**Background**
Water, food and teaching laboratories measure pH all day, one beaker after another. Holding the electrode by hand breaks bulbs and spoils readings, and loose stands crowd the bench. We want a benchtop pH meter with its own electrode arm, sold ready to use with an electrode.

**Goals**
- The electrode stays within 3° of vertical wherever the arm goes.
- It serves beakers standing 160 to 250 mm from the arm's foot. Its tip comes within 20 mm of the bench and rises to at least 180 mm.
- One hand moves the arm with under 5 N. It stays where it is left, even with 1 N extra on its end, and moving it never tips the meter.
- It reads in 20 mm of liquid in a 100 ml beaker, 50 mm across.
- The picture is at least 110 mm wide.
- Input resistance is at least 10^12 ohm, and an earthed sample and an earthed computer together don't disturb the reading.
- Works cost is under €150, electrode included.

**Constraints**
- 5,000 a year.
- Console at most 270 x 230 x 80 mm over its connectors; complete instrument at most 1.2 kg.
- Splash-proof to IP54, wiped with water or 70% ethanol, used at 5 to 60 °C. Samples are water-based, acid to alkaline.
- Electrodes have 12 mm shafts, which need a hole of 12.2 to 12.6 mm.
- Connections: BNC for pH, 2 mm reference socket, 3.5 mm temperature jack, USB-B, 9-pin D-sub, and 9 V DC through a 5.5 x 2.1 mm jack at no more than 500 mA.
- We assemble and test in-house, with a small machine shop and printers. Regular suppliers do castings, sheet metal, extrusions, plastic and rubber moulding, turned and formed metal parts, springs, circuit boards, labels and laboratory glass.

## Design

**What the beaker asks of the arm**

The tip must change its distance from the foot by 90 mm and its height by 160 mm, and stay upright throughout. The arm must hold 1 N extra, yet slip before the light console tips. These two demands set most of the arm.

**1. Two links on a swivelling post**
- A gooseneck leaves the electrode at any angle, so it misses 3°.
- One link on a fixed post gives a single radius at each height, so it can't cover 160 to 250 mm.
- A rod stand with a sliding clamp needs two hands, and a rod over 325 mm tall (180 mm lift plus 145 mm of shaft) that never folds away.

I use links of 135 and 177 mm on a pivot 121.5 mm above the bench, with a 36 mm elbow between them. With the tip at bench level the reach is 131 to 289 mm. The post swings 150°, from across the console's front to out beside it.

**2. Uprightness from two parallelograms**

A steel rod runs inside each link, with its pins 10 mm from the link's pivots. The lower rod keeps the elbow parallel to the post, and the upper keeps the head parallel to the elbow. A head hanging freely would be simpler, but the stiff lead would tilt it.

Play decides the details. Each parallelogram has four joints with 0.03 mm of play, so its rod can shift 0.06 mm either way. Stops end the travel where the rod's lever has fallen to 7.9 mm (lower) and 7.3 mm (upper). That gives 0.44° + 0.47° = 0.9°. A 5 mm offset would double it; a larger one needs deeper links than 34 mm. So the pivots are reamed, and the pins ground to 3.97 mm.

The post turns on a 30.8 mm peg at its foot and in the top of a 72 mm mast. With 0.2 mm of play at each bearing, this adds about 0.2°.

**3. Holding without tipping**

Link, head and electrode put about 190 N mm on the upper joint, and 1 N extra adds 177. With friction alone the joint needs 367 N mm, and lifting takes (367 + 190) / 177 = 3.1 N. A spring of about 18 N between upper link and rod carries some 160 N mm. Now 230 N mm of friction holds 190 - 160 + 177 = 207 near level, and lifting takes 1.5 N.

Each knob squeezes two 25 mm acetal washers against the elbow. Their mean friction radius is 8.5 mm, so 230 N mm needs only 230 / (2 x 0.2 x 8.5) = 68 N. A wave washer keeps the squeeze as they wear.

A 2 mm steel base of 226 x 150 mm would steady the console, but its 0.53 kg breaks the mass limit. Two rubber feet under the arm's bracket do part of it instead: they move the sideways tipping line from 102 to 158 mm from the console's middle. A stainless steel bar of 20 x 85 x 6 mm, 0.08 kg, lies on the console's floor on the side away from the arm. Without it, 1.5 N on the outstretched arm would tip the meter on the diagonal. The bar is some 200 mm inside that tipping line and the electrode 270 mm outside it, so it adds 0.8 x 200 / 270 = 0.6 N.

**4. Arm materials**

Machined aluminium links would take much of the €150. At 5,000 a year, moulds pay. Links, elbow, post, head and bracket are PBT with 30% glass: stiff, slow to creep under the knobs, and without nylon's swelling in water, which would close the reamed holes. The rods are 2.66 mm stainless sheet. The lower one carries about 100 N: (245 from the extra 1 N + 270 from weight + 300 friction) / 7.9 mm. On the 10.6 mm² beside its pin holes that is 10 MPa.

**5. Console: a face that sheds spills**

A 5-inch 4:3 panel is only 102 mm wide, so I take a bought 6.4-inch one, 130 mm wide. It sits above the keys on a face sloping 14.5°. Its 1.2 W fits the supply.

Separate push-buttons would each need a seal. One silicone mat has eight closed boots that fill the key holes, with caps bonded on top, so a spill stays outside.

The ABS shells meet on a sponge strip, 3 mm high in a 1.9 mm groove, squeezed 37%. Its 850 x 1.5 mm needs only about 32 N at 25% squeeze and perhaps twice that at 37%, so four screws suffice; solid rubber would need many more. A deep rib stiffens the top shell's rear edge. O-rings seal the screws.

**6. A quiet input**

The pH socket is PTFE-insulated, and a tinplate shield covers the amplifier. The circuit isn't drawn here; its measuring side must float behind an isolated supply and optocouplers, so that no earth current runs through the reference electrode. All sockets are soldered to one board and pass through a rubber seal in the rear wall. Silicone covers close the data and reference ports.

**7. Electrode**

The body is extruded 12 x 1 mm polysulfone tube, which needs no long, slender mould core. Polycarbonate would cost less, but strong alkalis attack it, and an attacked shaft can leak into the sample. Two notches leave a guard round the bulb. The bulb sits 2 mm above the guard's end, and the junction 11 mm above it, so 14 mm of liquid covers everything. The seat is 12.3 mm at its foot and widens by draft to 12.55 mm.

**Making**
- Injection moulding: shells, display retainer, key caps, knobs, electrode cap, collar, arm pieces. Walls are mostly 2.5 to 3 mm, with draft; arm pivots are reamed in jigs.
- Rubber moulding: key mat, electrode seals, plugs, port cover, wetting cap. Parting lines stay off the sealing bands.
- Die cutting: overlay, window, display foam, port seal. These need plain outlines and round corners.
- Laser: rods, friction washers, shield. Rod holes are reamed afterwards.
- Cold heading, then grinding: bolts and pivot pins.
- Sawn tube and flat bar: electrode body, copper screen and the console's steel bar.
- Coiled: balance spring.
- Circuit boards: key board and main board, FR4, etched and reflow soldered.
- Bought: display, sockets, plugs, bulb, sensor, silver elements, junction, gasket, O-rings, dowels, screws, knob inserts, washers, feet.

**Assembly**
1. Top shell: window and overlay; from behind, foam, display, retainer, key mat and key board; then caps from the front, gasket and O-rings.
2. Bottom shell: steel bar, glued to the floor; port seal, then the soldered main board, slid in from the front; pH socket nut and six screws.
3. Connect the wires, close the shells, add bracket, feet and port covers.
4. Arm: lower rod, elbow, lower link, knob; upper rod, link, knob; head; then hook in the spring.
5. Lower the arm over the mast; fit wave washer, washer and screw from below.
6. Electrode: lower seal, junction, bulb, upper seal, sensor and silver elements; fill and pot the stem; solder the lead; screen, cap, potting, collar; fill and plug.
7. Put the electrode in the head, lay its lead in the links and plug it in.

**Check against the brief**
- Within 3°: to be tested. Play gives 0.9° + 0.2°, and up to 1.7° more if the lead lifts the cap off its seat. The 2.8° total leaves little for flexing, which has still to be worked out; if it exceeds 0.2°, the head needs a clip that takes the lead's pull off the cap.
- Beakers at 160 to 250 mm: met, 140 to 289 mm with the tip anywhere in the lowest 20 mm.
- Tip height: met, from 2 mm or less above the bench to at least 213 mm at every angle of the lower link. Over most of the reach no stop keeps the guard off the bench, so that shallow vessels can be used. The bulb sits only 2 mm inside the guard, so its safety in a hard landing stays open: a drop test must show before release whether the guard needs a soft end.
- Under 5 N: to be tested. The highest estimate is about 4.5 N, for a level push from the rearmost position.
- Holds 1 N: to be tested. Upper joint about 225 of 230 N mm at worst, with its link some 20° above level, where the spring has slackened; lower about 280 of 300. Both need the knobs set right, so their settings, and how far friction strays from them, must be worked out before release, the lower one's with its new springs.
- Never tips: missed. At full reach lowering takes 1.1 to 1.4 N; tipping takes an estimated 1.5 + 0.6 = 2.1 N or more, least on the diagonal. The level push of 4.5 N is worse: with the upper link 10° above level the head is some 250 mm up, so the push makes 1,125 N mm, against 1,112: 1,040 from 10.4 N of weight at an estimated 100 mm from the front feet, and 0.8 x 90 = 72 from the steel bar. A toppling meter can break its glass bulb at the user's hands, so before release the lower link, whose weight pulls either way from upright, must get a pair of opposed balance springs, which let its knob be set looser. Their force, their anchors and their room beside the rod and the lead have still to be worked out, and the model doesn't have them; tipping must then be tested all round.
- 20 mm of liquid, 100 ml beaker: met, 14 mm and a 12 mm shaft.
- Picture: met, 130 mm.
- Input resistance and earthed operation: open until the circuit is designed, then to be tested, including insulation.
- Console size: met, 242 x 209 x 71 mm.
- Mass: to be weighed, with cables and filling. It is 1.14 kg as drawn, and about 1.15 kg with the lower link's springs.
- IP54: to be tested, and only with the ports plugged or covered.
- Ethanol and 5 to 60 °C: to be tested, with the glued joint between electrode body and cap. Alkaline samples: met by the shaft, as polysulfone withstands acids and alkalis in water. Strong solvents still attack it, but the samples are water-based.
- Electrode hole: met, 12.3 to 12.55 mm.
- Connections: met, all six sockets are on the main board. Current: to be measured once the circuit is designed; the planned 2 W / 9 V = 0.22 A of the 0.5 A allowed.
- Cost: not costed. Moulded arm pieces, sawn tube, a standard display and soldered sockets serve it, but pieces and assembly have yet to be priced against the €150.

design.py (build123d, millimetres) builds the pieces and their assembly, and ends with product, the parts list, where each made piece names the folder of its shop programs. Its other words: bodies: what moves as one, the first standing still; joins: how the copies of a body hold; joints: a tree, each at 0 in the pose drawn; after: joints that move first; loose: taken away before the rest moves; stops: copies that meet at the end of a range; loops: pins that close a linkage; springs: their two ends; cables: drawn only; order: each copy with the way it comes from, and how far; show: about six seconds of the product at work; comes_out: pulls right out; beside: lies by the product; bends: pressed aside as the other moves; in_place: wound, tied or threaded where it sits; carries: the load of its use; yearly: how many are made in a year; spec: the ratings, loads, sizes and flows of such a product; turn: leaves its place by turning. Part 1 of 2:

FILE: design.py
"""Benchtop pH meter: a sloping console, and a two-link arm that keeps its electrode upright."""
from math import asin, copysign, cos, degrees, radians, sin, tan

from build123d import *


# Console. On the face, x runs across, y up the slope and z out of it.
WIDTH, LENGTH, CORNER, SLOPE, FACE_Z = 242, 199, 11, 14.5, 46
RIM, RIM_WALL, PLATE, WALL, FOOT = 10, 3.8, 3, 2.5, 1.5
SIDE_LEAN, FRONT_LEAN = 27, 22
HEEL_WIDTH, HEEL_FRONT, HEEL_REAR, HEEL_LEAN, HEEL_DRAFT, BLEND = 226, 61, 95, 9, 1.5, 4
FILM, FILM_MARGIN, PANE = 0.3, 2, 1
VIEW, VIEW_Y = (132, 99), 29
KEY, POWER_KEY, KEY_PROUD = (19, 9, 3.5), (17, 17, 5), 2
KEY_PITCH, KEY_ROWS = 37, (-45, -59, -78.5)
KEYS = [(k * KEY_PITCH, KEY_ROWS[0]) for k in (-1.5, -0.5, 0.5, 1.5)] + [(k * KEY_PITCH, KEY_ROWS[1]) for k in (-1.5, 0, 1.5)]
POWER = (0, KEY_ROWS[2])
GASKET, GROOVE, GROOVE_DEPTH = (1.5, 3), 1.8, 1.9  # soft sponge seam gasket, squeezed 37 % with the rims shut
RIB, RIB_DEPTH, REAR_RIB_Y, REAR_RIB_DEPTH = 1.6, RIM + 1.5, 88.5, 20  # under the top shell
DISPLAY, FOAM, FOAM_FITTED = (144, 109, 6), 1.5, 1
KEY_GAP, KEY_TRAVEL, CONTACT, KEY_ROOF = 0.25, 0.8, 0.5, 0.5  # a key makes contact after 0.5 of its travel
MAT, MAT_Y, MAT_TOP, MAT_BEAD, MAT_SQUEEZE = (160, 56, 2), -63, -5, (0.7, 0.6), 0.45
PILL, STUD = 3.6, (2, 3)  # carbon contacts toward each end of a key, and the cap's studs above them
KEY_PILLS, POWER_PILLS = [(-5.5, 0), (5.5, 0)], [(x, y) for x in (-4, 4) for y in (-4, 4)]
KEYPAD = (KEY, KEYS, KEY_PILLS), (POWER_KEY, [POWER], POWER_PILLS)
BOSS, PILOT, CLEAR, PCB = 6, 2.3, 3.2, 1.6  # for 2.9 thread-forming screws
MAT_BOSS, MAT_PILOT, MAT_CLEAR = 5, 1.8, 2.5  # for 2.2 thread-forming screws
SHELL_BOSS, RING, RING_GROOVE, SHELL_WASHER = 9, (5, 1), (4.7, 7.3, 0.75), 0.5  # O-rings round the shell screws, squeezed 25 %
SHELL_SCREWS = [(x, y) for x in (-86, 86) for y in (-76, 67)]
RETAINER_SCREWS = [(x, VIEW_Y + y) for x in (-80, 80) for y in (-25, 25)]
MAT_SCREWS = [(0, KEY_ROWS[0])] + [(way * x, y) for x, y in ((72, -52), (KEY_PITCH, -52), (16, -65), (16, -84)) for way in (-1, 1)]  # beside the keys
FEET = [(x, y) for x in (-102, 102) for y in (-80, 84)]
BALLAST, BALLAST_AT = (20, 85, 6), (-83, 10)  # on the floor, away from the arm, between the main board and the side
BOARD, BOARD_Z, SOCKET_Y = (140, 80), 11, 91.5
BOARD_Y = SOCKET_Y - 0.5 - BOARD[1] / 2
BOARD_SCREWS = [(x, y) for y, middle, side in ((16.5, 0, 54), (68, -9.5, 66)) for x in (-side, middle, side)]  # the parts' legs slide in between the bosses
SHIELD, SHIELD_AT, SHIELD_SHEET = (38, 30, 7), (39, 58), 0.3
SHIELD_FOOT, SHIELD_PITCH = (4, 0.6), 16  # the shield stands on six feet, clear of the tracks that pass under it
KEY_HEADER, DISPLAY_HEADER, KEY_OUTLET = (-22, 16.5), (22, 16.5), (0, -52)
SOCKETS = {  # x, body (width, depth, height), height of axis, nose and mouth (width, height, corner, length)
    "pH socket": (55, (14.7, 15, 15.5), 8.5, (12.7, 12.7, 0, 8.7), None),  # BNC, 1/2-28 bulkhead thread
    "Reference socket": (37, (8, 12, 10), 6, (6, 6, 0, 5), (2, 2, 0, 10)),  # 2 mm
    "Temperature socket": (22, (12, 11, 5), 2.5, (6, 6, 0, 3), (3.6, 3.6, 0, 14)),  # 3.5 mm jack
    "USB socket": (2, (12, 12.5, 11), 5.5, (12, 11, 0.5, 4), (8.5, 7.8, 1, 9)),  # USB-B
    "Serial socket": (-28, (30.8, 8.5, 12.5), 6.25, (30.8, 12.5, 0.5, 4), None),  # D-sub 9
    "Power socket": (-57, (9, 11, 11), 6.5, (9, 11, 0.5, 3.5), (6.3, 6.3, 0, 10))}  # 5.5 x 2.1 jack
D_SHELL, D_POSTS, JACK_NOTCH = (16.3, 7.9, 2.5, 6.2), 12.5, (4.4, 1)
SOCKET_FACE = {name: SOCKET_Y + {"Temperature socket": -1.2, "pH socket": 0.7}.get(name, 0) for name in SOCKETS}
PORT_ROOM = {"Temperature socket": 2.3, "pH socket": 0.1}  # round a nose in the rear wall, where it isn't 1
SOCKET_LEGS = {  # holes in the board (width, depth) and their places from the socket's face
    "pH socket": [((2, 2), x, -7.6) for x in (-5.1, 5.1)], "USB socket": [((2.3, 2.3), x, -6.3) for x in (-6, 6)],
    "Reference socket": [((1.6, 1.6), x, y) for x, y in ((0, -10), (-2.5, -3), (2.5, -3))],
    "Serial socket": [((3.2, 3.2), x, -5.5) for x in (-D_POSTS, D_POSTS)], "Power socket": [((3, 1), 0, -10.2), ((3, 1), 0, -4.2), ((1, 3), -4.7, -7.2)]}
PORT_SEAL, PORT_SEAL_Z, PORT_GRIP = (132, 26, 1), 19.5, 0.4
BNC, BNC_LENGTH, BNC_STUD, BNC_NUT, BNC_PAD = 9.6, 20.6, 15.4, (16, 2.4), (19, HEEL_REAR + 1)

# Arm. In its frame x runs forward, y across and z up from the foot of the post; angles rise from forward.
ARM_X, ARM_Y, BRACKET_TOP = 150, 16, 13
BRACKET_WIDTH, BRACKET_CORNER, BRACKET_NOSE = 63, 13.5, 20
BRACKET_FEET, FOOT_STEM = [(8, -23.5), (8, 23.5)], (4, 5)  # under its outer corners
BRACKET_ROOT, BRACKET_SCREWS = 77, [(x, ARM_Y + y) for x in (85, 99) for y in (-21, 21)]
PEG, PEG_HEIGHT, SWIVEL, STOP_RIB = 30.8, 11, (-30, 120), (2.5, 6)
MAST, MAST_WALL, MAST_HEIGHT, JOURNAL = 16.4, 2, 72, 6.5  # the post's second bearing, high above the peg
SWIVEL_SPRING, SWIVEL_WASHER = (10, 7, 1.9), (10, 3.2, 1)  # outside, bore, height
JOURNAL_END = MAST_HEIGHT - WALL - SWIVEL_SPRING[2]
POST, POST_FLATS, SCOOP, SHOULDER, POST_HEIGHT = 36, 23, (18, 33), 72, 108.5
NECK, FORK_GAP, TONGUE = 13, 7.4, 7
TONGUE_RIB, STOP_LEAN, LEAD_Y = 5, 15, 4.6
LINK_R, LINK_WIDTH, LINK_WALL, LINK_EDGE, LINK_BOSS, KNOB_SEAT = 17, 20, 3, 1.4, 11.5, 9.5
LOWER, LOWER_ANGLE, UPPER, UPPER_ANGLE = 135, 124, 177, -20.5
LOWER_RANGE, UPPER_RANGE = (55, 128), (-38, 48)
ELBOW, ELBOW_ANGLE, ELBOW_R = 36, 36, 15.5
TAB_PITCH, SLOT_END, BRIDGE = 37.5, 10.5, UPPER - 20
ROD_OFFSET, LOWER_ROD_ANGLE, UPPER_ROD_ANGLE = 10, 0, -85
ROD_SHEET, ROD_WIDTH, ROD_EYE, ROD_BLEND = 2.66, 5, 7, 3
LUG, LUG_AT, LUG_HOLE, SPRING_BAR, SPRING_BAR_AT = 5.5, (143, 5.2), 2, 3, Vector(65, 0, 1.5)  # the balance spring's anchors on the upper rod and link
SPRING, SPRING_WIRE = 6, 0.9  # it carries the weight of link, head and electrode, so that the knob need only hold the load
PIN, PLAY, ROD_PIN, ROD_GRIP = 4, 0.03, 3, 0.02
PIN_LENGTH, PIN_HEAD, PIN_KNURL, PIN_SEAT, PIN_BOSS = 21, (7, 1.5), (4.6, 4.5), 4.5, (10, 12)
KNURL, BOLT, BOLT_HEAD, BOLT_NECK = (4.05, 2.4), 25, (7, 2.8), (3.55, 0.7)
FRICTION_WASHER, WASHER_SINK, WASHER, WAVE_GAP, KNOB_TURN = (25, 0.8, 4.3), 0.3, 0.8, 0.65, (-7 * 360, 75)
KNOB, FIN, KNOB_ANGLES = 28, (9.5, 8), (90, 112)
HEAD, HEAD_HEIGHT, HEAD_X, HEAD_DROP = 55, 16, 39, 21
SIDE_SLOT, SIDE_SLOT_Y, FRONT_SLOT, FRONT_SLOT_X = 14.5, 18, 10.5, 21
SEAT, SEAT_X, SEAT_SINK = 12.3, 28, 0.8  # electrode 12 hole: 12.2 to 12.6

# Electrode. z runs up from the shoulder of its cap.
SHAFT, SHAFT_WALL, TIP, SHAFT_TOP = 12, 1, -145, 26  # electrode 12
GUARD_NOTCH, GUARD_DEPTH = 6.35, 14
CAP, CAP_HEIGHT, CAP_FLAT, COLLAR, LEAD = 17, 45, 7.5, (7.5, 4.5), 3
STEM, STEM_WALL, STEM_TOP, BULB = 5, 0.8, 33, 7.5
SEAL, SEAL_Z, SEAL_SQUEEZE, WICK, WICK_X = 6, TIP + GUARD_DEPTH, 0.2, 1.5, 3.75
FILL, FILL_WINDOW, FILL_Z, FILL_TURN, TOP_SEAL_Z = 3, 7, 13, 35, 19
PLUG_HEAD, PLUG_TAB = (6, 4.8), (8, 1.2)  # so flat that it clears the upper link however the electrode is turned
SENSOR_TIP, LEAD_END = TIP + 8.5, STEM_TOP + 3
SCREEN, SCREEN_Z = (6, 0.4), (STEM_TOP - 6, STEM_TOP + 4)
WET_CAP, WET_CAP_LIP, WET_CAP_AT, SHORTING_CAP_AT = (16, 32, 1.5), (11.2, 1), (103, 112), (84, 108)  # both caps stand behind the console while it measures

UP = (Align.CENTER, Align.CENTER, Align.MIN)
CUT, COMMON = Mode.SUBTRACT, Mode.INTERSECT
slant = lambda angle: tan(radians(angle))
polar = lambda r, angle: Vector(r * cos(radians(angle)), 0, r * sin(radians(angle)))
FACE = Location((0, 0, FACE_Z), (SLOPE, 0, 0))
on_face = lambda x, y, z: (FACE * Pos(x, y, z)).position
ARM = Location((ARM_X, ARM_Y, BRACKET_TOP), (0, 0, -90))
on_arm = lambda spot, angle=0: ARM * Pos(spot) * Rot(0, -angle, 0)
BASE_PIVOT = Vector(0, 0, POST_HEIGHT)
LOWER_PIVOT = BASE_PIVOT + polar(LOWER, LOWER_ANGLE)
UPPER_PIVOT = LOWER_PIVOT + polar(ELBOW, ELBOW_ANGLE)
HEAD_PIVOT = UPPER_PIVOT + polar(UPPER, UPPER_ANGLE)
LOWER_SHIFT, UPPER_SHIFT = polar(ROD_OFFSET, LOWER_ROD_ANGLE), polar(ROD_OFFSET, UPPER_ROD_ANGLE)
PIVOT_HOLE, ROD_HOLE = (Vector(), PIN), ROD_PIN - ROD_GRIP
LOWER_HOLES, UPPER_HOLES = ([PIVOT_HOLE, (Vector(length, far * NECK / 2, 0), PIN_SEAT)] for length, far in ((LOWER, -1), (UPPER, 1)))
POST_HOLES = [(BASE_PIVOT, PIN), (BASE_PIVOT + LOWER_SHIFT, ROD_HOLE)]
HEAD_HOLES = [PIVOT_HOLE, (UPPER_SHIFT, ROD_HOLE)]
ELBOW_HOLES = [hole for x, angle in ((0, LOWER_ROD_ANGLE), (ELBOW, UPPER_ROD_ANGLE))
               for hole in ((Vector(x, 0, 0), PIN), (polar(ROD_OFFSET, angle - ELBOW_ANGLE) + (x, 0, 0), ROD_HOLE))]
CHANNEL, FLOOR = NECK + 2 * (FRICTION_WASHER[1] - WASHER_SINK), LINK_WALL - LINK_R  # inside a link, at its web
SEAM_Z = -RIM - 2  # where the bosses of the two shells meet
DISPLAY_BACK = -PLATE - FOAM_FITTED - DISPLAY[2]
MAT_BACK = MAT_TOP - MAT[2]
WET_CAP_DEPTH = WET_CAP[1] - WET_CAP[2]
TABS = [(UPPER / 2 + k * TAB_PITCH, -1 if k else 1) for k in (-1, 0, 1)]
ACCESS = polar(ROD_OFFSET, UPPER_ROD_ANGLE - UPPER_ANGLE) + (UPPER, 0, 0)
SPRING_ENDS = SPRING_BAR_AT + (SPRING_BAR / 2, 0, 0), polar(ROD_OFFSET, UPPER_ROD_ANGLE - UPPER_ANGLE) + (LUG_AT[0] - LUG / 2, 0, LUG_AT[1])
SPRING_LENGTH = (SPRING_ENDS[1] - SPRING_ENDS[0]).length


def prism(plan, z0, z1, spots=((0, 0),), taper=0, mode=Mode.ADD):
    """A sketch at z0, extruded to z1, narrowed by the draft angle and copied to each spot."""
    with BuildPart() as block:
        extrude(plan, z1 - z0)
        if taper:
            draft([face for face in block.faces() if abs(face.normal_at().Z) < 0.5], Plane.XY, taper if z1 > z0 else -taper)
    with Locations(*[(x, y, z0) for x, y in spots]):
        add(block.part, mode=mode)


def disc(d, z0, z1, *args, **more):
    """Round bosses or holes."""
    with BuildSketch() as plan:
        Circle(d / 2)
    prism(plan.sketch, z0, z1, *args, **more)


def slab(size, corner, z0, z1, *args, **more):
    """Blocks or pockets, with round corners if a radius is given."""
    with BuildSketch() as plan:
        RectangleRounded(*size[:2], corner) if corner else Rectangle(*size[:2])
    prism(plan.sketch, z0, z1, *args, **more)


def opening(size, corner, depth, at):
    """A hole up from z = 0: a slot with round corners, or round if no radius is given."""
    if corner:
        slab(size, corner, 0, depth, [at], mode=CUT)
    else:
        disc(size[0], 0, depth, [at], mode=CUT)


def cross_holes(spots, d, y0, y1):
    """Holes along y."""
    with Locations(*[Vector(spot) + (0, (y0 + y1) / 2, 0) for spot in spots]):
        Cylinder(d / 2, abs(y1 - y0), rotation=(90, 0, 0), mode=CUT)


def turned(*outline, mode=Mode.ADD):
    """An outline of (r, z), revolved about z."""
    with BuildSketch(Plane.XZ) as section:
        Polygon(*outline, align=None)
    revolve(section.sketch, Axis.Z, mode=mode)


def grown(size, by):
    return size[0] + 2 * by, size[1] + 2 * by


def rim_band(width):
    """A band along the middle of the top shell's rim."""
    with BuildSketch() as band:
        for inset, mode in (((RIM_WALL - width) / 2, Mode.ADD), ((RIM_WALL + width) / 2, CUT)):
            RectangleRounded(*grown((WIDTH, LENGTH), -inset), CORNER - inset, mode=mode)
    return band.sketch


def make_top_shell():
    outline, view = (WIDTH, LENGTH), [(0, VIEW_Y)]
    with BuildPart() as shell:
        slab(outline, CORNER, -RIM, 0, taper=1.5)
        fillet(shell.edges().group_by(Axis.Z)[-1], 1)
        slab(grown(outline, -RIM_WALL), CORNER - RIM_WALL, -RIM, -PLATE, taper=1, mode=CUT)
        slab(grown(outline, -FILM_MARGIN), CORNER - FILM_MARGIN, 0, -FILM, mode=CUT)
        slab(grown(VIEW, 4.2), 2, 0, -FILM - PANE, view, mode=CUT)
        slab(grown(VIEW, 0.5), 1, 0, -PLATE, view, mode=CUT)
        collar_end = MAT_TOP + MAT_BEAD[1] - MAT_SQUEEZE
        for key, spots, _ in KEYPAD:  # a collar round each hole seals on the key mat's bead
            slab(grown(key, KEY_GAP + 1.3), key[2] + KEY_GAP + 1.3, -PLATE, collar_end, spots, taper=0.5)
            slab(grown(key, KEY_GAP), key[2] + KEY_GAP, 0, -PLATE, spots, mode=CUT)
            slab(grown(key, KEY_GAP), key[2] + KEY_GAP, -PLATE, collar_end, spots, taper=-0.5, mode=CUT)
        prism(rim_band(GROOVE), -RIM, GROOVE_DEPTH - RIM, mode=CUT)  # gasket groove
        reach = WIDTH / 2 - RIM_WALL - 0.2  # ribs from the bosses, whose ends locate the bottom shell
        ribs = [((x + reach * x / abs(x)) / 2, y) for x, y in SHELL_SCREWS]
        slab((reach - SHELL_SCREWS[-1][0], RIB), 0, -PLATE, -RIB_DEPTH, ribs, taper=0.5)
        slab((2, RIB), 0, -PLATE, -RIM + 0.5, [(reach * x / abs(x), y) for x, y in SHELL_SCREWS], taper=0.5)
        boss_x, boss_y = SHELL_SCREWS[-1]  # a deep rib behind the display, tied to the rear bosses, holds the rim down on the gasket
        slab((2 * boss_x + RIB, RIB), 0, -PLATE, -REAR_RIB_DEPTH, [(0, REAR_RIB_Y)], taper=0.5)
        slab((RIB, REAR_RIB_Y - boss_y), 0, -PLATE, -RIB_DEPTH, [(x, (boss_y + REAR_RIB_Y) / 2) for x in (-boss_x, boss_x)], taper=0.5)
        for spots, boss, pilot, end in ((SHELL_SCREWS, SHELL_BOSS, PILOT, SEAM_Z), (RETAINER_SCREWS, BOSS, PILOT, DISPLAY_BACK), (MAT_SCREWS, MAT_BOSS, MAT_PILOT, MAT_BACK)):
            disc(boss, -PLATE, end, spots, taper=0.5)
            disc(pilot, end, -1.3 if spots is MAT_SCREWS else -2, spots, taper=0.5, mode=CUT)
        with Locations(*SHELL_SCREWS):
            add(tube(RING_GROOVE[1], (RING_GROOVE[1] - RING_GROOVE[0]) / 2, SEAM_Z, SEAM_Z + RING_GROOVE[2]), mode=CUT)
    return shell.part


def tub(inset):
    """The bottom shell's form, so far inside its skin: leaning sides, an upright heel, screw wells and the bracket's bay."""
    side, floor = inset / cos(radians(SIDE_LEAN)), FOOT + inset
    seam = Plane(FACE).offset(-RIM)
    front, rear = (on_face(WIDTH / 2 - side, way * (LENGTH / 2 - side), -RIM) for way in (-1, 1))
    ends = front.Y + (front.Z - floor) * slant(FRONT_LEAN), rear.Y - (rear.Z - floor) * slant(SIDE_LEAN)
    half = [front.X - (front.Z + (y - front.Y) * slant(SLOPE) - floor) * slant(SIDE_LEAN) for y in ends]
    with BuildPart() as heel:
        for z in (floor, rear.Z + 1):
            flare = (z - FOOT) * slant(HEEL_DRAFT) - inset
            y0, y1 = HEEL_FRONT - (z - FOOT) * slant(HEEL_LEAN) + inset, HEEL_REAR + flare
            with BuildSketch(Plane.XY.offset(z)):
                with Locations((0, (y0 + y1) / 2)):
                    RectangleRounded(HEEL_WIDTH + 2 * flare, y1 - y0, 6 - inset)
        loft(ruled=True)
        split(bisect_by=seam, keep=Keep.BOTTOM)
    with BuildPart() as form:
        with BuildSketch(Plane.XY.offset(floor)) as sole:
            Polygon((half[0], ends[0]), (half[1], ends[1]), (-half[1], ends[1]), (-half[0], ends[0]), align=None)
            fillet(sole.vertices(), CORNER - 2 - side)
        with BuildSketch(seam):
            RectangleRounded(*grown((WIDTH, LENGTH), -side), CORNER - side)
        sides = loft(ruled=True)
        add(heel.part)
        fillet([crease for crease in new_edges(sides, heel.part, combined=form.part) if (crease @ 0.5).Z > floor + 0.1], BLEND + inset)
        fillet(form.faces().sort_by(Axis.Z)[0].edges(), BLEND - inset)
        bay = grown((2 * (ARM_X - BRACKET_ROOT), BRACKET_WIDTH), 0.5 + inset)
        slab(bay, 3 + inset, 0, BRACKET_TOP + inset, [(ARM_X, ARM_Y)], taper=1, mode=CUT)
        for x, y in SHELL_SCREWS:  # each well opens both along its screw and along the draw
            seat = FACE * Pos(x, y, SEAM_Z - WALL + inset)
            with BuildPart(mode=CUT):
                with Locations(seat * Rot(-SLOPE / 2, 0, 0) * Pos(0, 0, -60)):
                    Cone(4 + 0.8 * inset + 60 * slant(SLOPE / 2 + 1), 4 + 0.8 * inset - 2 * slant(SLOPE / 2 + 1), 62, align=UP)
                split(bisect_by=Plane(seat), keep=Keep.BOTTOM)
    return form.part


def nose(size, y0, y1, x=0, z=0, mode=Mode.ADD):
    """A round or rounded bar along y."""
    with BuildSketch(Plane.XZ.offset(-y0)) as section:
        with Locations((x, z)):
            RectangleRounded(*size[:3]) if size[2] else Circle(size[0] / 2)
    extrude(section.sketch, y0 - y1, mode=mode)


def nose_height(name):
    """Above the board: a round nose lies on its socket's axis, a square one is the body's own end."""
    _, body, axis, port, _ = SOCKETS[name]
    return body[2] / 2 if port[2] else axis


def make_bottom_shell():
    with BuildPart() as shell:
        add(tub(0))
        add(tub(WALL), mode=CUT)
        for x, y in SHELL_SCREWS:
            spot = on_face(x, y, SEAM_Z - WALL / 2)
            disc(3.8, spot.Z - 3, spot.Z + 3, [(spot.X, spot.Y)], mode=CUT)
        disc(BOSS, FOOT + WALL, BOARD_Z, BOARD_SCREWS, taper=0.5)
        disc(PILOT, BOARD_Z, FOOT + 1.1, BOARD_SCREWS, mode=CUT)
        disc(BOSS + 0.5, BRACKET_TOP + WALL, BRACKET_TOP + 9.5, BRACKET_SCREWS, taper=0.5)
        disc(PILOT, BRACKET_TOP, BRACKET_TOP + 7.5, BRACKET_SCREWS, mode=CUT)
        nose((BNC_PAD[0], BNC_PAD[0], 0), HEEL_REAR - 1, BNC_PAD[1], SOCKETS["pH socket"][0], BOARD_Z + PCB + nose_height("pH socket"))  # seat of the pH socket's nut
        for name, (x, _, _, port, _) in SOCKETS.items():
            nose((*grown(port, PORT_ROOM.get(name, 1)), port[2]), SOCKET_Y, HEEL_REAR + 2, x, BOARD_Z + PCB + nose_height(name), CUT)
    return shell.part


def make_ballast():
    with BuildPart() as ballast:  # sawn flat bar that steadies the console against the arm
        slab(BALLAST, 0, 0, BALLAST[2])
    return ballast.part


def make_gasket():
    with BuildPart() as gasket:  # a strip laid in the groove with its ends butted, drawn as a ring
        prism(rim_band(GASKET[0]), -GASKET[1] / 2, GASKET[1] / 2)
    return gasket.part


def make_ring():
    with BuildPart() as ring:
        Torus(sum(RING) / 2, RING[1] / 2)
    return ring.part


def make_overlay():
    with BuildPart() as overlay:
        slab(grown((WIDTH, LENGTH), -FILM_MARGIN - 0.2), CORNER - FILM_MARGIN - 0.2, 0, FILM)
        slab(VIEW, 0.5, 0, FILM, [(0, VIEW_Y)], mode=CUT)
        for key, spots, _ in KEYPAD:
            slab(grown(key, 0.4), key[2] + 0.4, 0, FILM, spots, mode=CUT)
    return overlay.part


def make_window():
    with BuildPart() as window:
        slab(grown(VIEW, 4), 2, 0, PANE)
    return window.part


def make_display_foam():
    with BuildPart() as foam:
        slab(DISPLAY, 2, 0, FOAM)
        slab(grown(VIEW, 1.5), 1, 0, FOAM, mode=CUT)
    return foam.part


def make_display():
    with BuildPart() as display:
        Box(*DISPLAY, align=UP)
    return display.part


def make_retainer():
    ears = [(x, y - VIEW_Y) for x, y in RETAINER_SCREWS]
    with BuildPart() as retainer:
        slab(grown(DISPLAY, 2.2), 2.5, 0, 3)
        slab(grown(DISPLAY, 0.2), 0.5, 0, 3, mode=CUT)
        with BuildSketch():
            RectangleRounded(*grown(DISPLAY, 2.2), 2.5)
            with Locations(*[(0, y) for _, y in ears[:2]]):
                SlotCenterToCenter(2 * ears[-1][0], 9)
            RectangleRounded(*grown(DISPLAY, -10), 6, mode=CUT)
        extrude(amount=-2)
        disc(CLEAR, 0, -2, ears, mode=CUT)
    return retainer.part


def make_key(size=KEY, pills=KEY_PILLS):
    with BuildPart() as key:
        slab(size, size[2], 0, KEY_PROUD, taper=1)
        fillet(key.edges().group_by(Axis.Z)[-1], 0.8)
        slab(grown(size, -0.8), size[2] - 0.8, 0, KEY_ROOF, taper=30, mode=CUT)  # bonded onto its boot of the mat
        disc(STUD[0], KEY_ROOF, KEY_ROOF - STUD[1], pills)
    return key.part


def make_power_key():
    return make_key(POWER_KEY, POWER_PILLS)


def boot(size, pills):
    """A key's part of the mat: a sleeve that fills its hole up to the face, a thin web that buckles, and a pad with carbon-printed contacts."""
    rim, top = -MAT_BACK - KEY_TRAVEL, -MAT_BACK + KEY_ROOF
    ring = lambda by, *args, **more: slab(grown(size, by), size[2] + by, *args, **more)
    with BuildPart() as part:
        ring(KEY_GAP + 0.3 + MAT_BEAD[0], 0, MAT[2] + MAT_BEAD[1])
        ring(KEY_GAP + 0.3, MAT[2], rim, mode=CUT)
        ring(KEY_GAP, 0, rim)
        ring(-0.3, rim, top, taper=45)
        ring(-0.8, 0, rim - 0.1, mode=CUT)
        ring(-0.8, rim - 0.1, top - 0.5, taper=45, mode=CUT)
        ring(-1.7, top, top - 2)
        disc(PILL, top - 2, CONTACT, pills)
        disc(STUD[0] - 0.2, top, top - STUD[1] - 0.2, pills, mode=CUT)
    return part.part


def make_key_mat():
    with BuildPart() as mat:  # one unbroken skin under the caps: spills stay on the face
        slab(MAT, 5, 0, MAT[2], [(0, MAT_Y)])
        disc(MAT_BOSS + 0.2, 0, MAT[2], MAT_SCREWS, mode=CUT)
        for size, spots, pills in KEYPAD:
            slab(size, size[2], 0, MAT[2], spots, mode=CUT)
            with Locations(*spots):
                add(boot(size, pills))
        slab((MAT[0], 1), 0, 0, 0.3, [(0, y) for y in KEY_ROWS], mode=CUT)  # vents for the boots
    return mat.part


def make_key_board():
    with BuildPart() as board:
        slab(MAT, 0, 0, PCB, [(0, MAT_Y)])
        disc(MAT_CLEAR, 0, PCB, MAT_SCREWS, mode=CUT)
    return board.part


def board_outline():
    """The main board's corners; its rear edge is notched for the temperature socket's nose."""
    x, (width, depth), half, rear = SOCKETS["Temperature socket"][0], JACK_NOTCH, BOARD[0] / 2, BOARD_Y + BOARD[1] / 2
    notch = [(x + width / 2 + depth, rear), (x + width / 2, rear - depth), (x - width / 2, rear - depth), (x - width / 2 - depth, rear)]
    return [(-half, rear - BOARD[1]), (half, rear - BOARD[1]), (half, rear), *notch, (-half, rear)]


def make_main_board():
    with BuildPart() as board:
        with BuildSketch():
            Polygon(*board_outline(), align=None)
        extrude(amount=PCB)
        disc(CLEAR, 0, PCB, BOARD_SCREWS, mode=CUT)
        for name, legs in SOCKET_LEGS.items():
            for size, x, y in legs:
                opening(size, 0 if size[0] == size[1] else 0.45, PCB, (SOCKETS[name][0] + x, SOCKET_FACE[name] + y))
    return board.part


def make_shield():
    (length, width, height), t = SHIELD, SHIELD_SHEET
    with BuildPart() as shield:  # a lid with four flanges and open corners
        for plane, span, run in ((Plane.XZ, length, width), (Plane.YZ, width, length)):
            with BuildSketch(plane):
                RectangleRounded(span, 2 * height, 2 * t)
                RectangleRounded(span - 2 * t, 2 * height - 2 * t, t, mode=CUT)
                split(bisect_by=Plane.XZ, keep=Keep.BOTTOM)
            extrude(amount=run / 2 - 1, both=True)
        with BuildSketch():
            Rectangle(length, width)
            with Locations((0, -SHIELD_PITCH / 2), (0, SHIELD_PITCH / 2)):
                Rectangle(length, SHIELD_FOOT[0], mode=CUT)
            Rectangle(SHIELD_FOOT[0], width, mode=CUT)
        extrude(amount=SHIELD_FOOT[1], mode=CUT)
    return shield.part


def make_socket(name):
    _, body, axis, port, mouth = SOCKETS[name]
    with BuildPart() as socket:
        slab(body, 0, -axis, body[2] - axis, [(0, -body[1] / 2)])
        nose(port, 0, port[3], z=nose_height(name) - axis)
        if mouth:
            nose(mouth, port[3] - mouth[3], port[3], mode=CUT)
        elif name == "Serial socket":  # jack posts, and the D shell as a rounded bar without its contact holes
            nose(D_SHELL, 0, port[3] + D_SHELL[3])
            for x in (-D_POSTS, D_POSTS):
                nose((4.75, 4.75, 0), 0, port[3] + 4.8, x)
        else:  # BNC barrel and studs
            nose((BNC, BNC, 0), 0, BNC_LENGTH)
            with Locations((0, BNC_STUD, 0)):
                Cylinder(1, 11)
            nose((8.2, 8.2, 0), BNC_LENGTH - 5, BNC_LENGTH, mode=CUT)
        if name == "Power socket":
            nose((2, 2, 0), -8, 2)
    return socket.part


def make_socket_nut():
    with BuildPart() as nut:
        with BuildSketch():
            RegularPolygon(BNC_NUT[0] / 2, 6, major_radius=False, rotation=30)
            Circle(SOCKETS["pH socket"][3][0] / 2, mode=CUT)
        extrude(amount=BNC_NUT[1])
    return nut.part


PORT_HOLES = [((x, BOARD_Z + PCB + nose_height(name) - PORT_SEAL_Z), grown(port, -PORT_GRIP), port[2]) for name, (x, _, _, port, _) in SOCKETS.items()]


def make_port_seal():
    with BuildPart() as seal:  # sticks inside the rear wall and hugs each socket's nose
        slab(PORT_SEAL, 2, 0, PORT_SEAL[2])
        for at, size, corner in PORT_HOLES:
            opening(size, corner, PORT_SEAL[2], at)
    return seal.part


def make_plug():
    with BuildPart() as plug:  # BNC
        turned((0, -5), (4.05, -5), (4.05, 0), (5.5, 0), (5.5, 2), (4, 2), (4, 4.2), (5, 4.2), (5, 12), (3, 26), (0, 26))
    return plug.part


def make_plug_ring():
    stud, spare = BNC_STUD - BNC_LENGTH, degrees(asin(1 / 4.9))
    with BuildPart() as ring:  # its two grooves take the studs in a quarter turn
        turned((4.9, -9), (7.2, -9), (7.2, 4.1), (4.1, 4.1), (4.1, 2.1), (5.6, 2.1), (5.6, -0.1), (4.9, -0.1))
        for turn in (0, 180):
            with BuildSketch(Plane.XZ.rotated((0, 0, turn - 90 - spare))):
                with Locations((5, stud)):
                    Rectangle(1.6, 2.1)
            revolve(axis=Axis.Z, revolution_arc=90 + 2 * spare, mode=CUT)
        slab((2.1, 11.4), 0, -9, stud, mode=CUT)
    return ring.part


def make_shorting_cap():
    with BuildPart() as cap:  # BNC, without its grooves
        turned((0, 0), (7.2, 0), (7.2, 14), (4.9, 14), (4.9, 5), (0.7, 5), (0.7, 10), (0, 10))
    return cap.part


def make_socket_plug():
    r = SOCKETS["Reference socket"][4][0] / 2
    with BuildPart() as plug:  # closes the reference socket, which a combination electrode leaves unused
        turned((0, -4), (r - 0.2, -4), (r + 0.15, -3.3), (r + 0.15, 0), (3, 0), (3, 1.5), (2, 2.5), (2, 8), (0, 8))
    return plug.part


def make_temperature_plug():
    with BuildPart() as plug:  # 3.5 mm
        turned((0, -14), (1.75, -14), (1.75, 0), (3.5, 0), (3.5, 14), (2, 22), (0, 22))
    return plug.part


def make_port_cover():
    (usb_x, _, usb_z, _, mouth), (x, _, z, _, _) = SOCKETS["USB socket"], SOCKETS["Serial socket"]
    peg, end = [(x - usb_x, usb_z - z)], -D_SHELL[3] - 2
    with BuildPart() as cover:  # caps the serial socket and plugs the USB socket
        slab((usb_x - x + 22, 14), 3, 0, 1.5, [((x - usb_x) / 2, 0)])
        slab((12, 3), 1, 1.5, 10, taper=1)  # pull tab
        slab(grown(D_SHELL, 1.2), D_SHELL[2] + 1.2, 0, -2)
        slab(grown(D_SHELL, -0.2), D_SHELL[2] - 0.2, 0, -2, mode=CUT)
        slab(grown(mouth, 0.2), mouth[2] + 0.2, 0, end, peg)
        slab(grown(mouth, -1), 0.5, end, 0, peg, mode=CUT)
    return cover.part


def bracket_form(inset):
    half, root = BRACKET_WIDTH / 2 - inset, BRACKET_ROOT - ARM_X + inset
    with BuildPart() as form:
        with BuildSketch(mode=Mode.PRIVATE) as plan:
            with BuildLine():
                ThreePointArc((BRACKET_CORNER - inset, -half), (BRACKET_NOSE - inset, 0), (BRACKET_CORNER - inset, half))
                Polyline((BRACKET_CORNER - inset, half), (root, half), (root, -half), (BRACKET_CORNER - inset, -half))
            make_face()
            fillet(plan.vertices(), 3 - inset)
        prism(plan.sketch, FOOT - BRACKET_TOP, -inset, taper=1)
    return form.part


def swivel_stop(way):
    with BuildPart() as stop:
        slab((9, STOP_RIB[0]), 0, PEG_HEIGHT, PEG_HEIGHT + STOP_RIB[1], [(PEG / 2 - 5.4, way * STOP_RIB[0])], taper=0.5)
    return stop.part


def make_bracket():
    sole = FOOT - BRACKET_TOP
    with BuildPart() as bracket:
        add(bracket_form(0))
        fillet(bracket.edges().group_by(Axis.Z)[-1], 1)
        add(bracket_form(WALL), mode=CUT)
        root = BRACKET_ROOT - ARM_X + 1
        slab((-root - 10, 1.8), 0, -WALL, sole + 0.5, [((root - 10) / 2, y) for y in (-7, 7)], taper=0.5)  # ribs
        disc(PEG, 0, PEG_HEIGHT, taper=0.5)  # a hollow peg and mast
        disc(PEG, -WALL, sole + 0.5, taper=0.5)
        disc(MAST, PEG_HEIGHT, MAST_HEIGHT, taper=0.5)
        for angle, way in zip(SWIVEL, (-1, 1)):  # stops for the post's rib
            with Locations(Rot(0, 0, angle - 90)):
                add(swivel_stop(way))
        disc(PEG - 2 * WALL, sole, PEG_HEIGHT - WALL, taper=0.5, mode=CUT)
        disc(MAST - 2 * MAST_WALL, PEG_HEIGHT - WALL, MAST_HEIGHT - WALL, taper=0.5, mode=CUT)
        disc(JOURNAL + 0.2, MAST_HEIGHT - WALL, MAST_HEIGHT, mode=CUT)
        disc(2 * FOOT_STEM[0] - 0.5, -WALL, sole, BRACKET_FEET, taper=0.5)
        disc(FOOT_STEM[0] - 0.3, sole, -WALL, BRACKET_FEET, taper=0.5, mode=CUT)
        disc(CLEAR, 0, -WALL, [(x - ARM_X, y - ARM_Y) for x, y in BRACKET_SCREWS], mode=CUT)
    return bracket.part


def fork_floor(drop):
    """What lies above the floor between the post's blades. Its rear step stops the lower link's tongue."""
    z, tip = POST_HEIGHT - LINK_R - 0.5 - drop, BASE_PIVOT - polar(LINK_R, LOWER_RANGE[0]) - polar(drop, STOP_LEAN)
    step = [(tip.X - (height - tip.Z) * slant(STOP_LEAN), height) for height in (z + 6, z)]
    return [(4.7 + drop / 4, z), (25, z + 20.3 * slant(30)), (25, 170), (-25, 170), (-25, z + 6), *step]


def post_form(inset):
    """The post's form, so far inside its skin: a round-topped column with two flats, and a neck. The inside has draft."""
    r, lean = POST / 2 - inset, slant(0.5) if inset else 0
    top = r - lean * SHOULDER
    with BuildPart() as neck:
        disc(2 * top, SHOULDER, POST_HEIGHT, taper=0.5 if inset else 0)
        slab((2 * POST, NECK - 2 * inset), 0, SHOULDER, POST_HEIGHT, taper=0.5 if inset else 0, mode=COMMON)
    with BuildPart() as form:
        with BuildSketch(Plane.XZ):
            with BuildLine():
                Polyline((0, SHOULDER + top), (0, 0), (r, 0), (top, SHOULDER))
                RadiusArc((top, SHOULDER), (0, SHOULDER + top), -top)
            make_face()
        revolve(axis=Axis.Z)
        flat, (low, high) = POST_FLATS / 2 - inset, (z - inset * 0.4 for z in SCOOP)
        with BuildSketch(Plane.YZ):
            with BuildLine():
                TangentArc((flat, high), (r + 0.5, low), tangent=(0, -1))
                Polyline((r + 0.5, low), (r + 0.5, 100), (flat - lean * 67, 100), (flat, high))
            make_face()
            mirror(about=Plane.YZ)
        extrude(amount=POST, both=True, mode=CUT)
        add(neck.part)
    return form.part


def horn(pivot, angle, back):
    """A stop inside a link's channel: the web lies flat on it when the link points at this angle."""
    root = pivot + polar(LINK_R - LINK_WALL, angle - 90)
    corners = pivot, root, root + polar(19, angle), root + polar(19, angle) + polar(2, angle + 90), pivot + back
    Polygon(*[(corner.X, corner.Z) for corner in corners], align=None)


def fork_gap():
    """The room between the post's blades."""
    with BuildPart() as gap:
        with BuildSketch(Plane.XZ):
            Polygon(*fork_floor(0), align=None)
        extrude(amount=NECK, both=True)
        slab((60, FORK_GAP), 0, POST_HEIGHT - LINK_R - 1, 170, taper=-0.5, mode=COMMON)
    return gap.part


def ream(holes):
    """The pivots: (spot, diameter), right through, or outward from a spot that lies to one side."""
    for spot, d in holes:
        cross_holes([(spot.X, 0, spot.Z)], d, spot.Y or -LINK_WIDTH, copysign(LINK_WIDTH, spot.Y))


def make_post(holes=POST_HOLES):
    with BuildPart() as room:
        add(post_form(WALL))
        with BuildSketch(Plane.XZ):
            Polygon(*fork_floor(WALL), align=None)
        extrude(amount=POST, both=True, mode=CUT)
        slab((10, STOP_RIB[0]), 0, PEG_HEIGHT + 0.5, POST_HEIGHT, [(POST / 2 - 0.5, 0)], taper=-0.5, mode=CUT)  # stop rib
        disc(JOURNAL + 2, MAST_HEIGHT + 1, POST_HEIGHT, taper=-0.5, mode=CUT)  # a boss whose end runs in the mast's top and takes the swivel's screw
        disc(JOURNAL, MAST_HEIGHT + 1, JOURNAL_END, taper=0.5, mode=CUT)
        disc(PILOT + 0.1, JOURNAL_END, JOURNAL_END + 18, taper=0.5)
    with BuildPart() as post:
        add(post_form(0))
        with BuildSketch(Plane.XZ):
            with Locations((0, POST_HEIGHT)):
                Circle(LINK_R - 0.8)
            horn(BASE_PIVOT, LOWER_RANGE[1], polar(LINK_R - 1, 130))
        extrude(amount=NECK / 2, both=True)
        add([room.part, fork_gap()], mode=CUT)
        ream(holes)
    return post.part


def link(length, side, start, end):
    """A channel along x from its knob (on that side of y) to its pin, with the web below. The channel is open from start to end."""
    half = LINK_WIDTH / 2
    with BuildPart() as relief:  # sweeps the sides down from the knob's boss
        with BuildSketch():
            with BuildLine():
                rise = Spline((LINK_R + 0.5, LINK_BOSS), (LINK_R + 11, half), tangents=((1, 0), (1, 0)))
                Polyline(rise @ 1, (2 * length, half), (2 * length, 20), (LINK_R + 0.5, 20), rise @ 0)
            make_face()
        revolve(axis=Axis.Y)
        mirror(about=Plane.XZ)
    with BuildPart() as part:
        with BuildSketch(Plane.XZ):
            with Locations((length / 2, 0)):
                SlotCenterToCenter(length, 2 * LINK_R)
        extrude(amount=LINK_BOSS, both=True)
        add(relief.part, mode=CUT)
        fillet([e for e in part.edges() if abs((e @ 0.5).Y) >= half - 0.01 and (abs((e @ 0.5).Z) > LINK_R - 0.01 or not 0 < (e @ 0.5).X < length)], LINK_EDGE)
        for way in (-1, 1):
            cross_holes([(0, 0, 0)], KNOB + 1, way * KNOB_SEAT, way * 20)
        with BuildSketch(Plane.XZ.offset(side * KNOB_SEAT)):  # pocket that keeps the bolt's head from turning
            Circle(6)
            RegularPolygon(BOLT_HEAD[0] / 2 + 0.1, 6, major_radius=False, mode=CUT)
        extrude(amount=side * BOLT_HEAD[1])
        nose((PIN_BOSS[0], PIN_BOSS[0], 0), -side * CHANNEL / 2, -side * PIN_BOSS[1], length)  # holds the pivot pin
        slab((end + 40, CHANNEL), 0, FLOOR, LINK_R, [(end / 2 - 20, 0)], taper=-0.5, mode=CUT)
        slab((40, CHANNEL), 0, FLOOR, -LINK_R, [(start - 20, 0)], mode=CUT)
        cross_holes([(length, 0, 0)], PIN, -side * LINK_WIDTH, side * (PIN_LENGTH - PIN_BOSS[1]))  # blind, for the pivot pin
    return part.part


def tongue(length, up, wall=LINK_WALL, root=SLOT_END):
    """The curved wall that closes a link's end between the blades, above or below its axis."""
    with BuildSketch(Plane.XZ) as section:
        with Locations((length - LINK_R, 0)):
            SlotCenterToCenter(2 * LINK_R, 2 * LINK_R)
            SlotCenterToCenter(2 * LINK_R, 2 * (LINK_R - wall), mode=CUT)
        with Locations((length - root + 25, up * 15)):
            Rectangle(50, 30, mode=COMMON)
    extrude(section.sketch, TONGUE / 2, both=True)


def make_lower_link(holes=LOWER_HOLES):
    with BuildPart() as part:
        add(link(LOWER, 1, 20, LOWER + 20))
        slab((40, CHANNEL), 0, FLOOR, -LINK_R, [(LOWER - SLOT_END + 20, 0)], mode=CUT)
        tongue(LOWER, -1)
        with BuildPart():  # two ribs stiffen the tongue, and the rod's eye runs between them
            tongue(LOWER, -1, TONGUE_RIB, 2 * SLOT_END)
            slab((60, TONGUE - 0.1), 0, FLOOR - 1, 0, [(LOWER, 0)], taper=0.5, mode=COMMON)
            slab((60, ROD_SHEET + 0.6), 0, FLOOR - 1, 0, [(LOWER, 0)], taper=-0.5, mode=CUT)
        ribs = [(LOWER / 2 + k * TAB_PITCH, way * LEAD_Y) for k in (-1, 1) for way in (-1, 1)]
        slab((2, 2 * LEAD_Y - ROD_SHEET - 0.6), 0, FLOOR, LINK_R - 3, ribs, taper=0.5)  # they guide the rod
        slab((4, LEAD - 0.4), 0, LINK_R - 9, LINK_R, ribs, taper=-0.5, mode=CUT)  # their notches pinch the lead
        ream(holes)
    return part.part


def tab_window(x, way, mode=Mode.ADD):
    """The room under a cable tab, which is moulded through the web."""
    slab((11, 7.4), 0, -LINK_R, LINK_R - 2, [(x, way * 4.1)], taper=0.5, mode=mode)


def bar_window(mode=Mode.ADD):
    """The room under the spring's bar, which is moulded through the web."""
    slab((SPRING_BAR + 2, CHANNEL + 1.6), 0, -LINK_R, SPRING_BAR_AT.Z, [(SPRING_BAR_AT.X, 0)], taper=0.5, mode=mode)


def make_upper_link(holes=UPPER_HOLES):
    fold = radians(ELBOW_ANGLE - UPPER_RANGE[0])  # folded so far, its web meets the elbow's belly
    with BuildPart() as part:
        add(link(UPPER, -1, (ELBOW_R + FLOOR * cos(fold)) / sin(fold), BRIDGE))
        slab((60, CHANNEL), 0, -FLOOR, -LINK_R, [(BRIDGE + 30, 0)], taper=-0.5, mode=CUT)
        slab((40, CHANNEL), 0, -FLOOR, LINK_R, [(UPPER - SLOT_END + 20, 0)], mode=CUT)
        tongue(UPPER, 1)
        for x, way in TABS:
            tab_window(x, way, CUT)
            with BuildSketch(Plane.XY.offset(LINK_R)):
                with Locations((x, way * 4.7)):
                    Ellipse(4.5, 3.5)
                with Locations((x, way * 6.2)):
                    Rectangle(9, 3)
            extrude(amount=-2)
        ribs = [(x, way * LEAD_Y) for x in (TAB_PITCH, BRIDGE - 4) for way in (-1, 1)]
        slab((2, 2 * LEAD_Y - ROD_SHEET - 0.6), 0, FLOOR, -5, ribs, taper=0.5)  # they guide the rod
        bar_window(CUT)
        nose((SPRING_BAR, SPRING_BAR, 0), -CHANNEL / 2 - 1, CHANNEL / 2 + 1, SPRING_BAR_AT.X, SPRING_BAR_AT.Z)
        ream(holes)
        cross_holes([ACCESS], ROD_PIN + 0.5, 5, LINK_WIDTH)  # lets the rod's pin in
    return part.part


def rod(length):
    with BuildPart() as part:
        with BuildSketch() as plan:
            Rectangle(length, ROD_WIDTH, align=(Align.MIN, Align.CENTER))
            with Locations((0, 0), (length, 0)):
                Circle(ROD_EYE / 2)
            fillet([v for v in plan.vertices() if abs(abs(v.Y) - ROD_WIDTH / 2) < 0.01], ROD_BLEND)
        extrude(amount=ROD_SHEET)
        disc(ROD_PIN + PLAY, 0, ROD_SHEET, [(0, 0), (length, 0)], mode=CUT)
    return part.part


def make_lower_rod():
    return rod(LOWER)


def make_upper_rod():
    with BuildPart() as part:
        add(rod(UPPER))
        with BuildSketch():
            with Locations(LUG_AT):
                Circle(LUG / 2)
                Rectangle(LUG, LUG_AT[1], align=(Align.CENTER, Align.MAX))
                Circle(LUG_HOLE / 2, mode=CUT)
        extrude(amount=ROD_SHEET)
    return part.part


def make_balance_spring():
    return tube(SPRING, SPRING_WIRE, 0, SPRING_LENGTH)  # its crossed hooks go round the bar and through the lug; drawn between the two


def elbow_room():
    """The elbow's hollow, open below for the rods. Two ribs beside each bolt bear the knob's squeeze."""
    r = ELBOW_R - WALL
    with BuildPart() as room:
        with BuildSketch(Plane.XZ):
            with Locations((ELBOW / 2, 0)):
                SlotCenterToCenter(ELBOW, 2 * r)
                Rectangle(ELBOW + 60, 40, align=(Align.CENTER, Align.MAX))
        extrude(amount=NECK, both=True)
        slab((ELBOW + 70, FORK_GAP + 0.6), 0, -40, r + 1, [(ELBOW / 2, 0)], taper=0.5, mode=COMMON)
        slab((1.9, NECK), 0, ELBOW_R, -2, [(x + s, 0) for x in (0, ELBOW) for s in (-3.2, 3.2)], taper=0.5, mode=CUT)
    return room.part


def make_elbow(holes=ELBOW_HOLES):
    with BuildPart() as elbow:
        with BuildSketch(Plane.XZ):
            with Locations((ELBOW / 2, 0)):
                SlotCenterToCenter(ELBOW, 2 * ELBOW_R)
        extrude(amount=NECK / 2, both=True, taper=0.5)
        with BuildSketch(Plane.XZ):
            horn(Vector(ELBOW, 0, 0), UPPER_RANGE[1] - ELBOW_ANGLE, polar(ELBOW_R - 1, 0))
        extrude(amount=NECK / 2, both=True)
        add(elbow_room(), mode=CUT)
        for way in (-1, 1):  # recesses hold the friction washers while the links go on
            cross_holes([(0, 0, 0), (ELBOW, 0, 0)], FRICTION_WASHER[0] + 0.2, way * (NECK / 2 - WASHER_SINK), way * NECK)
        ream(holes)
    return elbow.part


def make_friction_washer():
    with BuildPart() as washer:
        disc(FRICTION_WASHER[0], 0, FRICTION_WASHER[1])
        disc(FRICTION_WASHER[2], 0, FRICTION_WASHER[1], mode=CUT)
    return washer.part


def make_knob():
    with BuildPart() as knob:
        turned((0, -1), (KNOB / 2, -1), (KNOB / 2 - 0.1, 1.2), (KNOB / 2 - 1, 1.9), (0, 2.6))
        with BuildPart() as fin:
            slab((KNOB + 6, FIN[0] + 0.6), 0, 0, FIN[1], taper=12)
            turned((0, 0), (KNOB / 2 - 0.2, 0), (KNOB / 2 - 1.2, FIN[1] - 1), (KNOB / 4, FIN[1]), (0, FIN[1]), mode=COMMON)
        disc(KNOB - 3.6, -1, 0, mode=CUT)
        slab((7, 5), 1, 0, FIN[1] - 2.5, [(-7.8, 0), (7.8, 0)], taper=6, mode=CUT)
        disc(4.95, 0, 6, mode=CUT)  # for the insert
    return knob.part

def head_form(inset):
    """The head's form, so far inside its skin: a disc with three open slots and the electrode's seat, on a neck."""
    low, top = -HEAD_DROP - HEAD_HEIGHT, -HEAD_DROP - inset
    with BuildPart() as form:
        disc(HEAD - 2 * inset, low, top, [(HEAD_X, 0)], taper=1)
        slab((20 - 2 * inset, NECK + 0.4 - 2 * inset), 0, low, top, [(9.7, 0)], taper=0.5)
        if inset:
            slab((10, NECK + 0.4 - 2 * inset), 0, low, top, [(13, 0)], taper=0.5)
        for x, y, width in ((HEAD_X, -SIDE_SLOT_Y, SIDE_SLOT), (HEAD_X, SIDE_SLOT_Y, SIDE_SLOT), (HEAD_X + FRONT_SLOT_X, 0, FRONT_SLOT)):
            with BuildSketch(mode=Mode.PRIVATE) as slot:
                with Locations((x, y * 1.5) if y else (x + SIDE_SLOT_Y / 2, 0)):
                    SlotCenterToCenter(SIDE_SLOT_Y, width + 2 * inset, rotation=90 if y else 0)
            prism(slot.sketch, low, -HEAD_DROP, taper=-1, mode=CUT)
        disc(SEAT + 2 * inset, low, -HEAD_DROP, [(SEAT_X, 0)], taper=-1 if inset else -0.5, mode=CUT)
    return form.part


def make_head(holes=HEAD_HOLES):
    with BuildPart() as blades:
        with BuildSketch(Plane.XZ):
            Circle(LINK_R - 0.8)
            Polygon((0, 0), (0, -HEAD_DROP), (LINK_R - 0.5, -HEAD_DROP), (LINK_R - 0.8, 0), align=None)
        extrude(amount=NECK, both=True)
        slab((60, NECK + 0.1), 0, -HEAD_DROP, LINK_R, taper=0.5, mode=COMMON)
        slab((60, FORK_GAP - 0.1), 0, -HEAD_DROP, LINK_R, taper=-0.5, mode=CUT)
    with BuildPart() as head:
        add(head_form(0))
        add(head_form(WALL), mode=CUT)
        add(blades.part)
        slab((10, 20), 0, -HEAD_DROP - HEAD_HEIGHT, -HEAD_DROP, [(-4.72, 0)], taper=1, mode=CUT)  # the neck's back leans in under the blades
        disc(CAP + 1, -HEAD_DROP, -HEAD_DROP - SEAT_SINK, [(SEAT_X, 0)], mode=CUT)
        disc(SEAT + 1.5, -HEAD_DROP - SEAT_SINK, -HEAD_DROP - SEAT_SINK - 1, [(SEAT_X, 0)], taper=45, mode=CUT)
        ream(holes)
    return head.part


def tube(d, wall, z0, z1):
    with BuildPart() as part:
        disc(d, z0, z1)
        disc(d - 2 * wall, z0, z1, mode=CUT)
    return part.part


def make_electrode_body():
    with BuildPart() as body:
        add(tube(SHAFT, SHAFT_WALL, TIP, SHAFT_TOP))
        with BuildSketch(Plane.XZ):  # two notches leave a guard round the bulb, and let the air out from under the seal
            with Locations((0, TIP)):
                SlotOverall(2 * GUARD_DEPTH, GUARD_NOTCH, rotation=90)
        extrude(amount=SHAFT, both=True, mode=CUT)
        cross_holes([(0, 0, FILL_Z)], FILL, 0, SHAFT)
    return body.part


def make_electrode_cap():
    with BuildPart() as cap:
        disc(CAP + 0.3, 0, CAP_HEIGHT, taper=0.5)
        fillet(cap.edges().group_by(Axis.Z)[-1], 5)
        with BuildSketch(Plane.YZ.rotated((0, 0, 180 - FILL_TURN))):  # thumb flat
            Polygon((CAP_FLAT + 2, 7.5), (CAP_FLAT + 2, CAP_HEIGHT), (CAP_FLAT - 0.5, CAP_HEIGHT), (CAP_FLAT, 10), align=None)
        extrude(amount=CAP, both=True, mode=CUT)
        turned((0, 0), (SHAFT / 2 + 0.33, 0), (SHAFT / 2 + 0.1, SHAFT_TOP), (5.2, SHAFT_TOP), (5, CAP_HEIGHT - 5),
               (3.5, CAP_HEIGHT - WALL), (2.5, CAP_HEIGHT - WALL), (2.5, CAP_HEIGHT), (0, CAP_HEIGHT), mode=CUT)
        cross_holes([(0, 0, FILL_Z)], FILL_WINDOW, 0, CAP)  # keeps the glued joint back from the fill hole
    return cap.part


def make_collar():
    with BuildPart() as collar:
        disc(COLLAR[0], 0, COLLAR[1], taper=1)
        fillet(collar.edges().group_by(Axis.Z)[-1], 0.7)
        turned((0, 0), (2.45, 0), (2.45, -WALL - 0.1), (2.95, -WALL - 0.1), (2.2, -4.5), (0, -4.5))  # barb
        disc(LEAD - 0.3, -4.5, COLLAR[1], mode=CUT)  # tight on the lead
    return collar.part


def make_fill_plug():
    (d, height), (length, thick) = PLUG_HEAD, PLUG_TAB
    with BuildPart() as plug:  # its pull tab lies down along the cap
        turned((0, -3), (FILL / 2 - 0.2, -3), (FILL / 2 + 0.3, -2.3), (FILL / 2 + 0.3, 0), (d / 2, 0), (d / 2, height), (0, height))
        with BuildSketch(Plane.XY.offset(height)):
            SlotCenterPoint((0, length / 2), (0, length), d)
        extrude(amount=-thick)
    return plug.part


def make_seal():
    inner, outer, lead = STEM / 2 - SEAL_SQUEEZE, SHAFT / 2 - SHAFT_WALL + SEAL_SQUEEZE, 2 * SEAL_SQUEEZE
    with BuildPart() as seal:  # its ends lead into the body and onto the stem
        turned((inner + lead, 0), (outer - lead, 0), (outer, 2 * lead), (outer, SEAL - 2 * lead), (outer - lead, SEAL), (inner + lead, SEAL), (inner, SEAL - 2 * lead), (inner, 2 * lead))
        disc(WICK - SEAL_SQUEEZE, 0, SEAL, [(WICK_X, 0), (-WICK_X, 0)], mode=CUT)  # for the junction or reference, and the temperature sensor
    return seal.part


def make_wetting_cap():
    (d, height, wall), (lip, band) = WET_CAP, WET_CAP_LIP
    with BuildPart() as cap:  # holds KCl round the bulb in storage; its lip seals on the shaft above the notches
        turned((0, 0), (d / 2 + 1, 0), (d / 2 + 1, wall), (d / 2, wall + 1), (d / 2, height), (d / 2 - wall, height), (lip / 2, height - wall),
               (lip / 2, height - wall - band), (d / 2 - wall, height - 2 * wall - band), (d / 2 - wall, wall), (0, wall))
    return cap.part


def make_screen():
    return tube(*SCREEN, *SCREEN_Z)


def make_bulb():
    centre = TIP + 2 + BULB / 2
    with BuildPart() as bulb:  # the membrane is blown on its stem, and comes with it
        for ball, neck, mode in ((BULB, STEM, Mode.ADD), (BULB - 0.4, STEM - 2 * STEM_WALL, CUT)):
            with Locations((0, 0, centre)):
                Sphere(ball / 2, mode=mode)
            disc(neck, centre, STEM_TOP, mode=mode)
    return bulb.part


def wire(*steps):
    """Round lengths (diameter, from, to) in line."""
    with BuildPart() as part:
        for d, z0, z1 in steps:
            disc(d, z0, z1)
    return part.part


def make_potting():
    with BuildPart() as potting:
        disc(STEM - 2 * STEM_WALL - 0.04, STEM_TOP - 6, STEM_TOP)
        disc(0.54, STEM_TOP - 6, STEM_TOP, mode=CUT)
    return potting.part
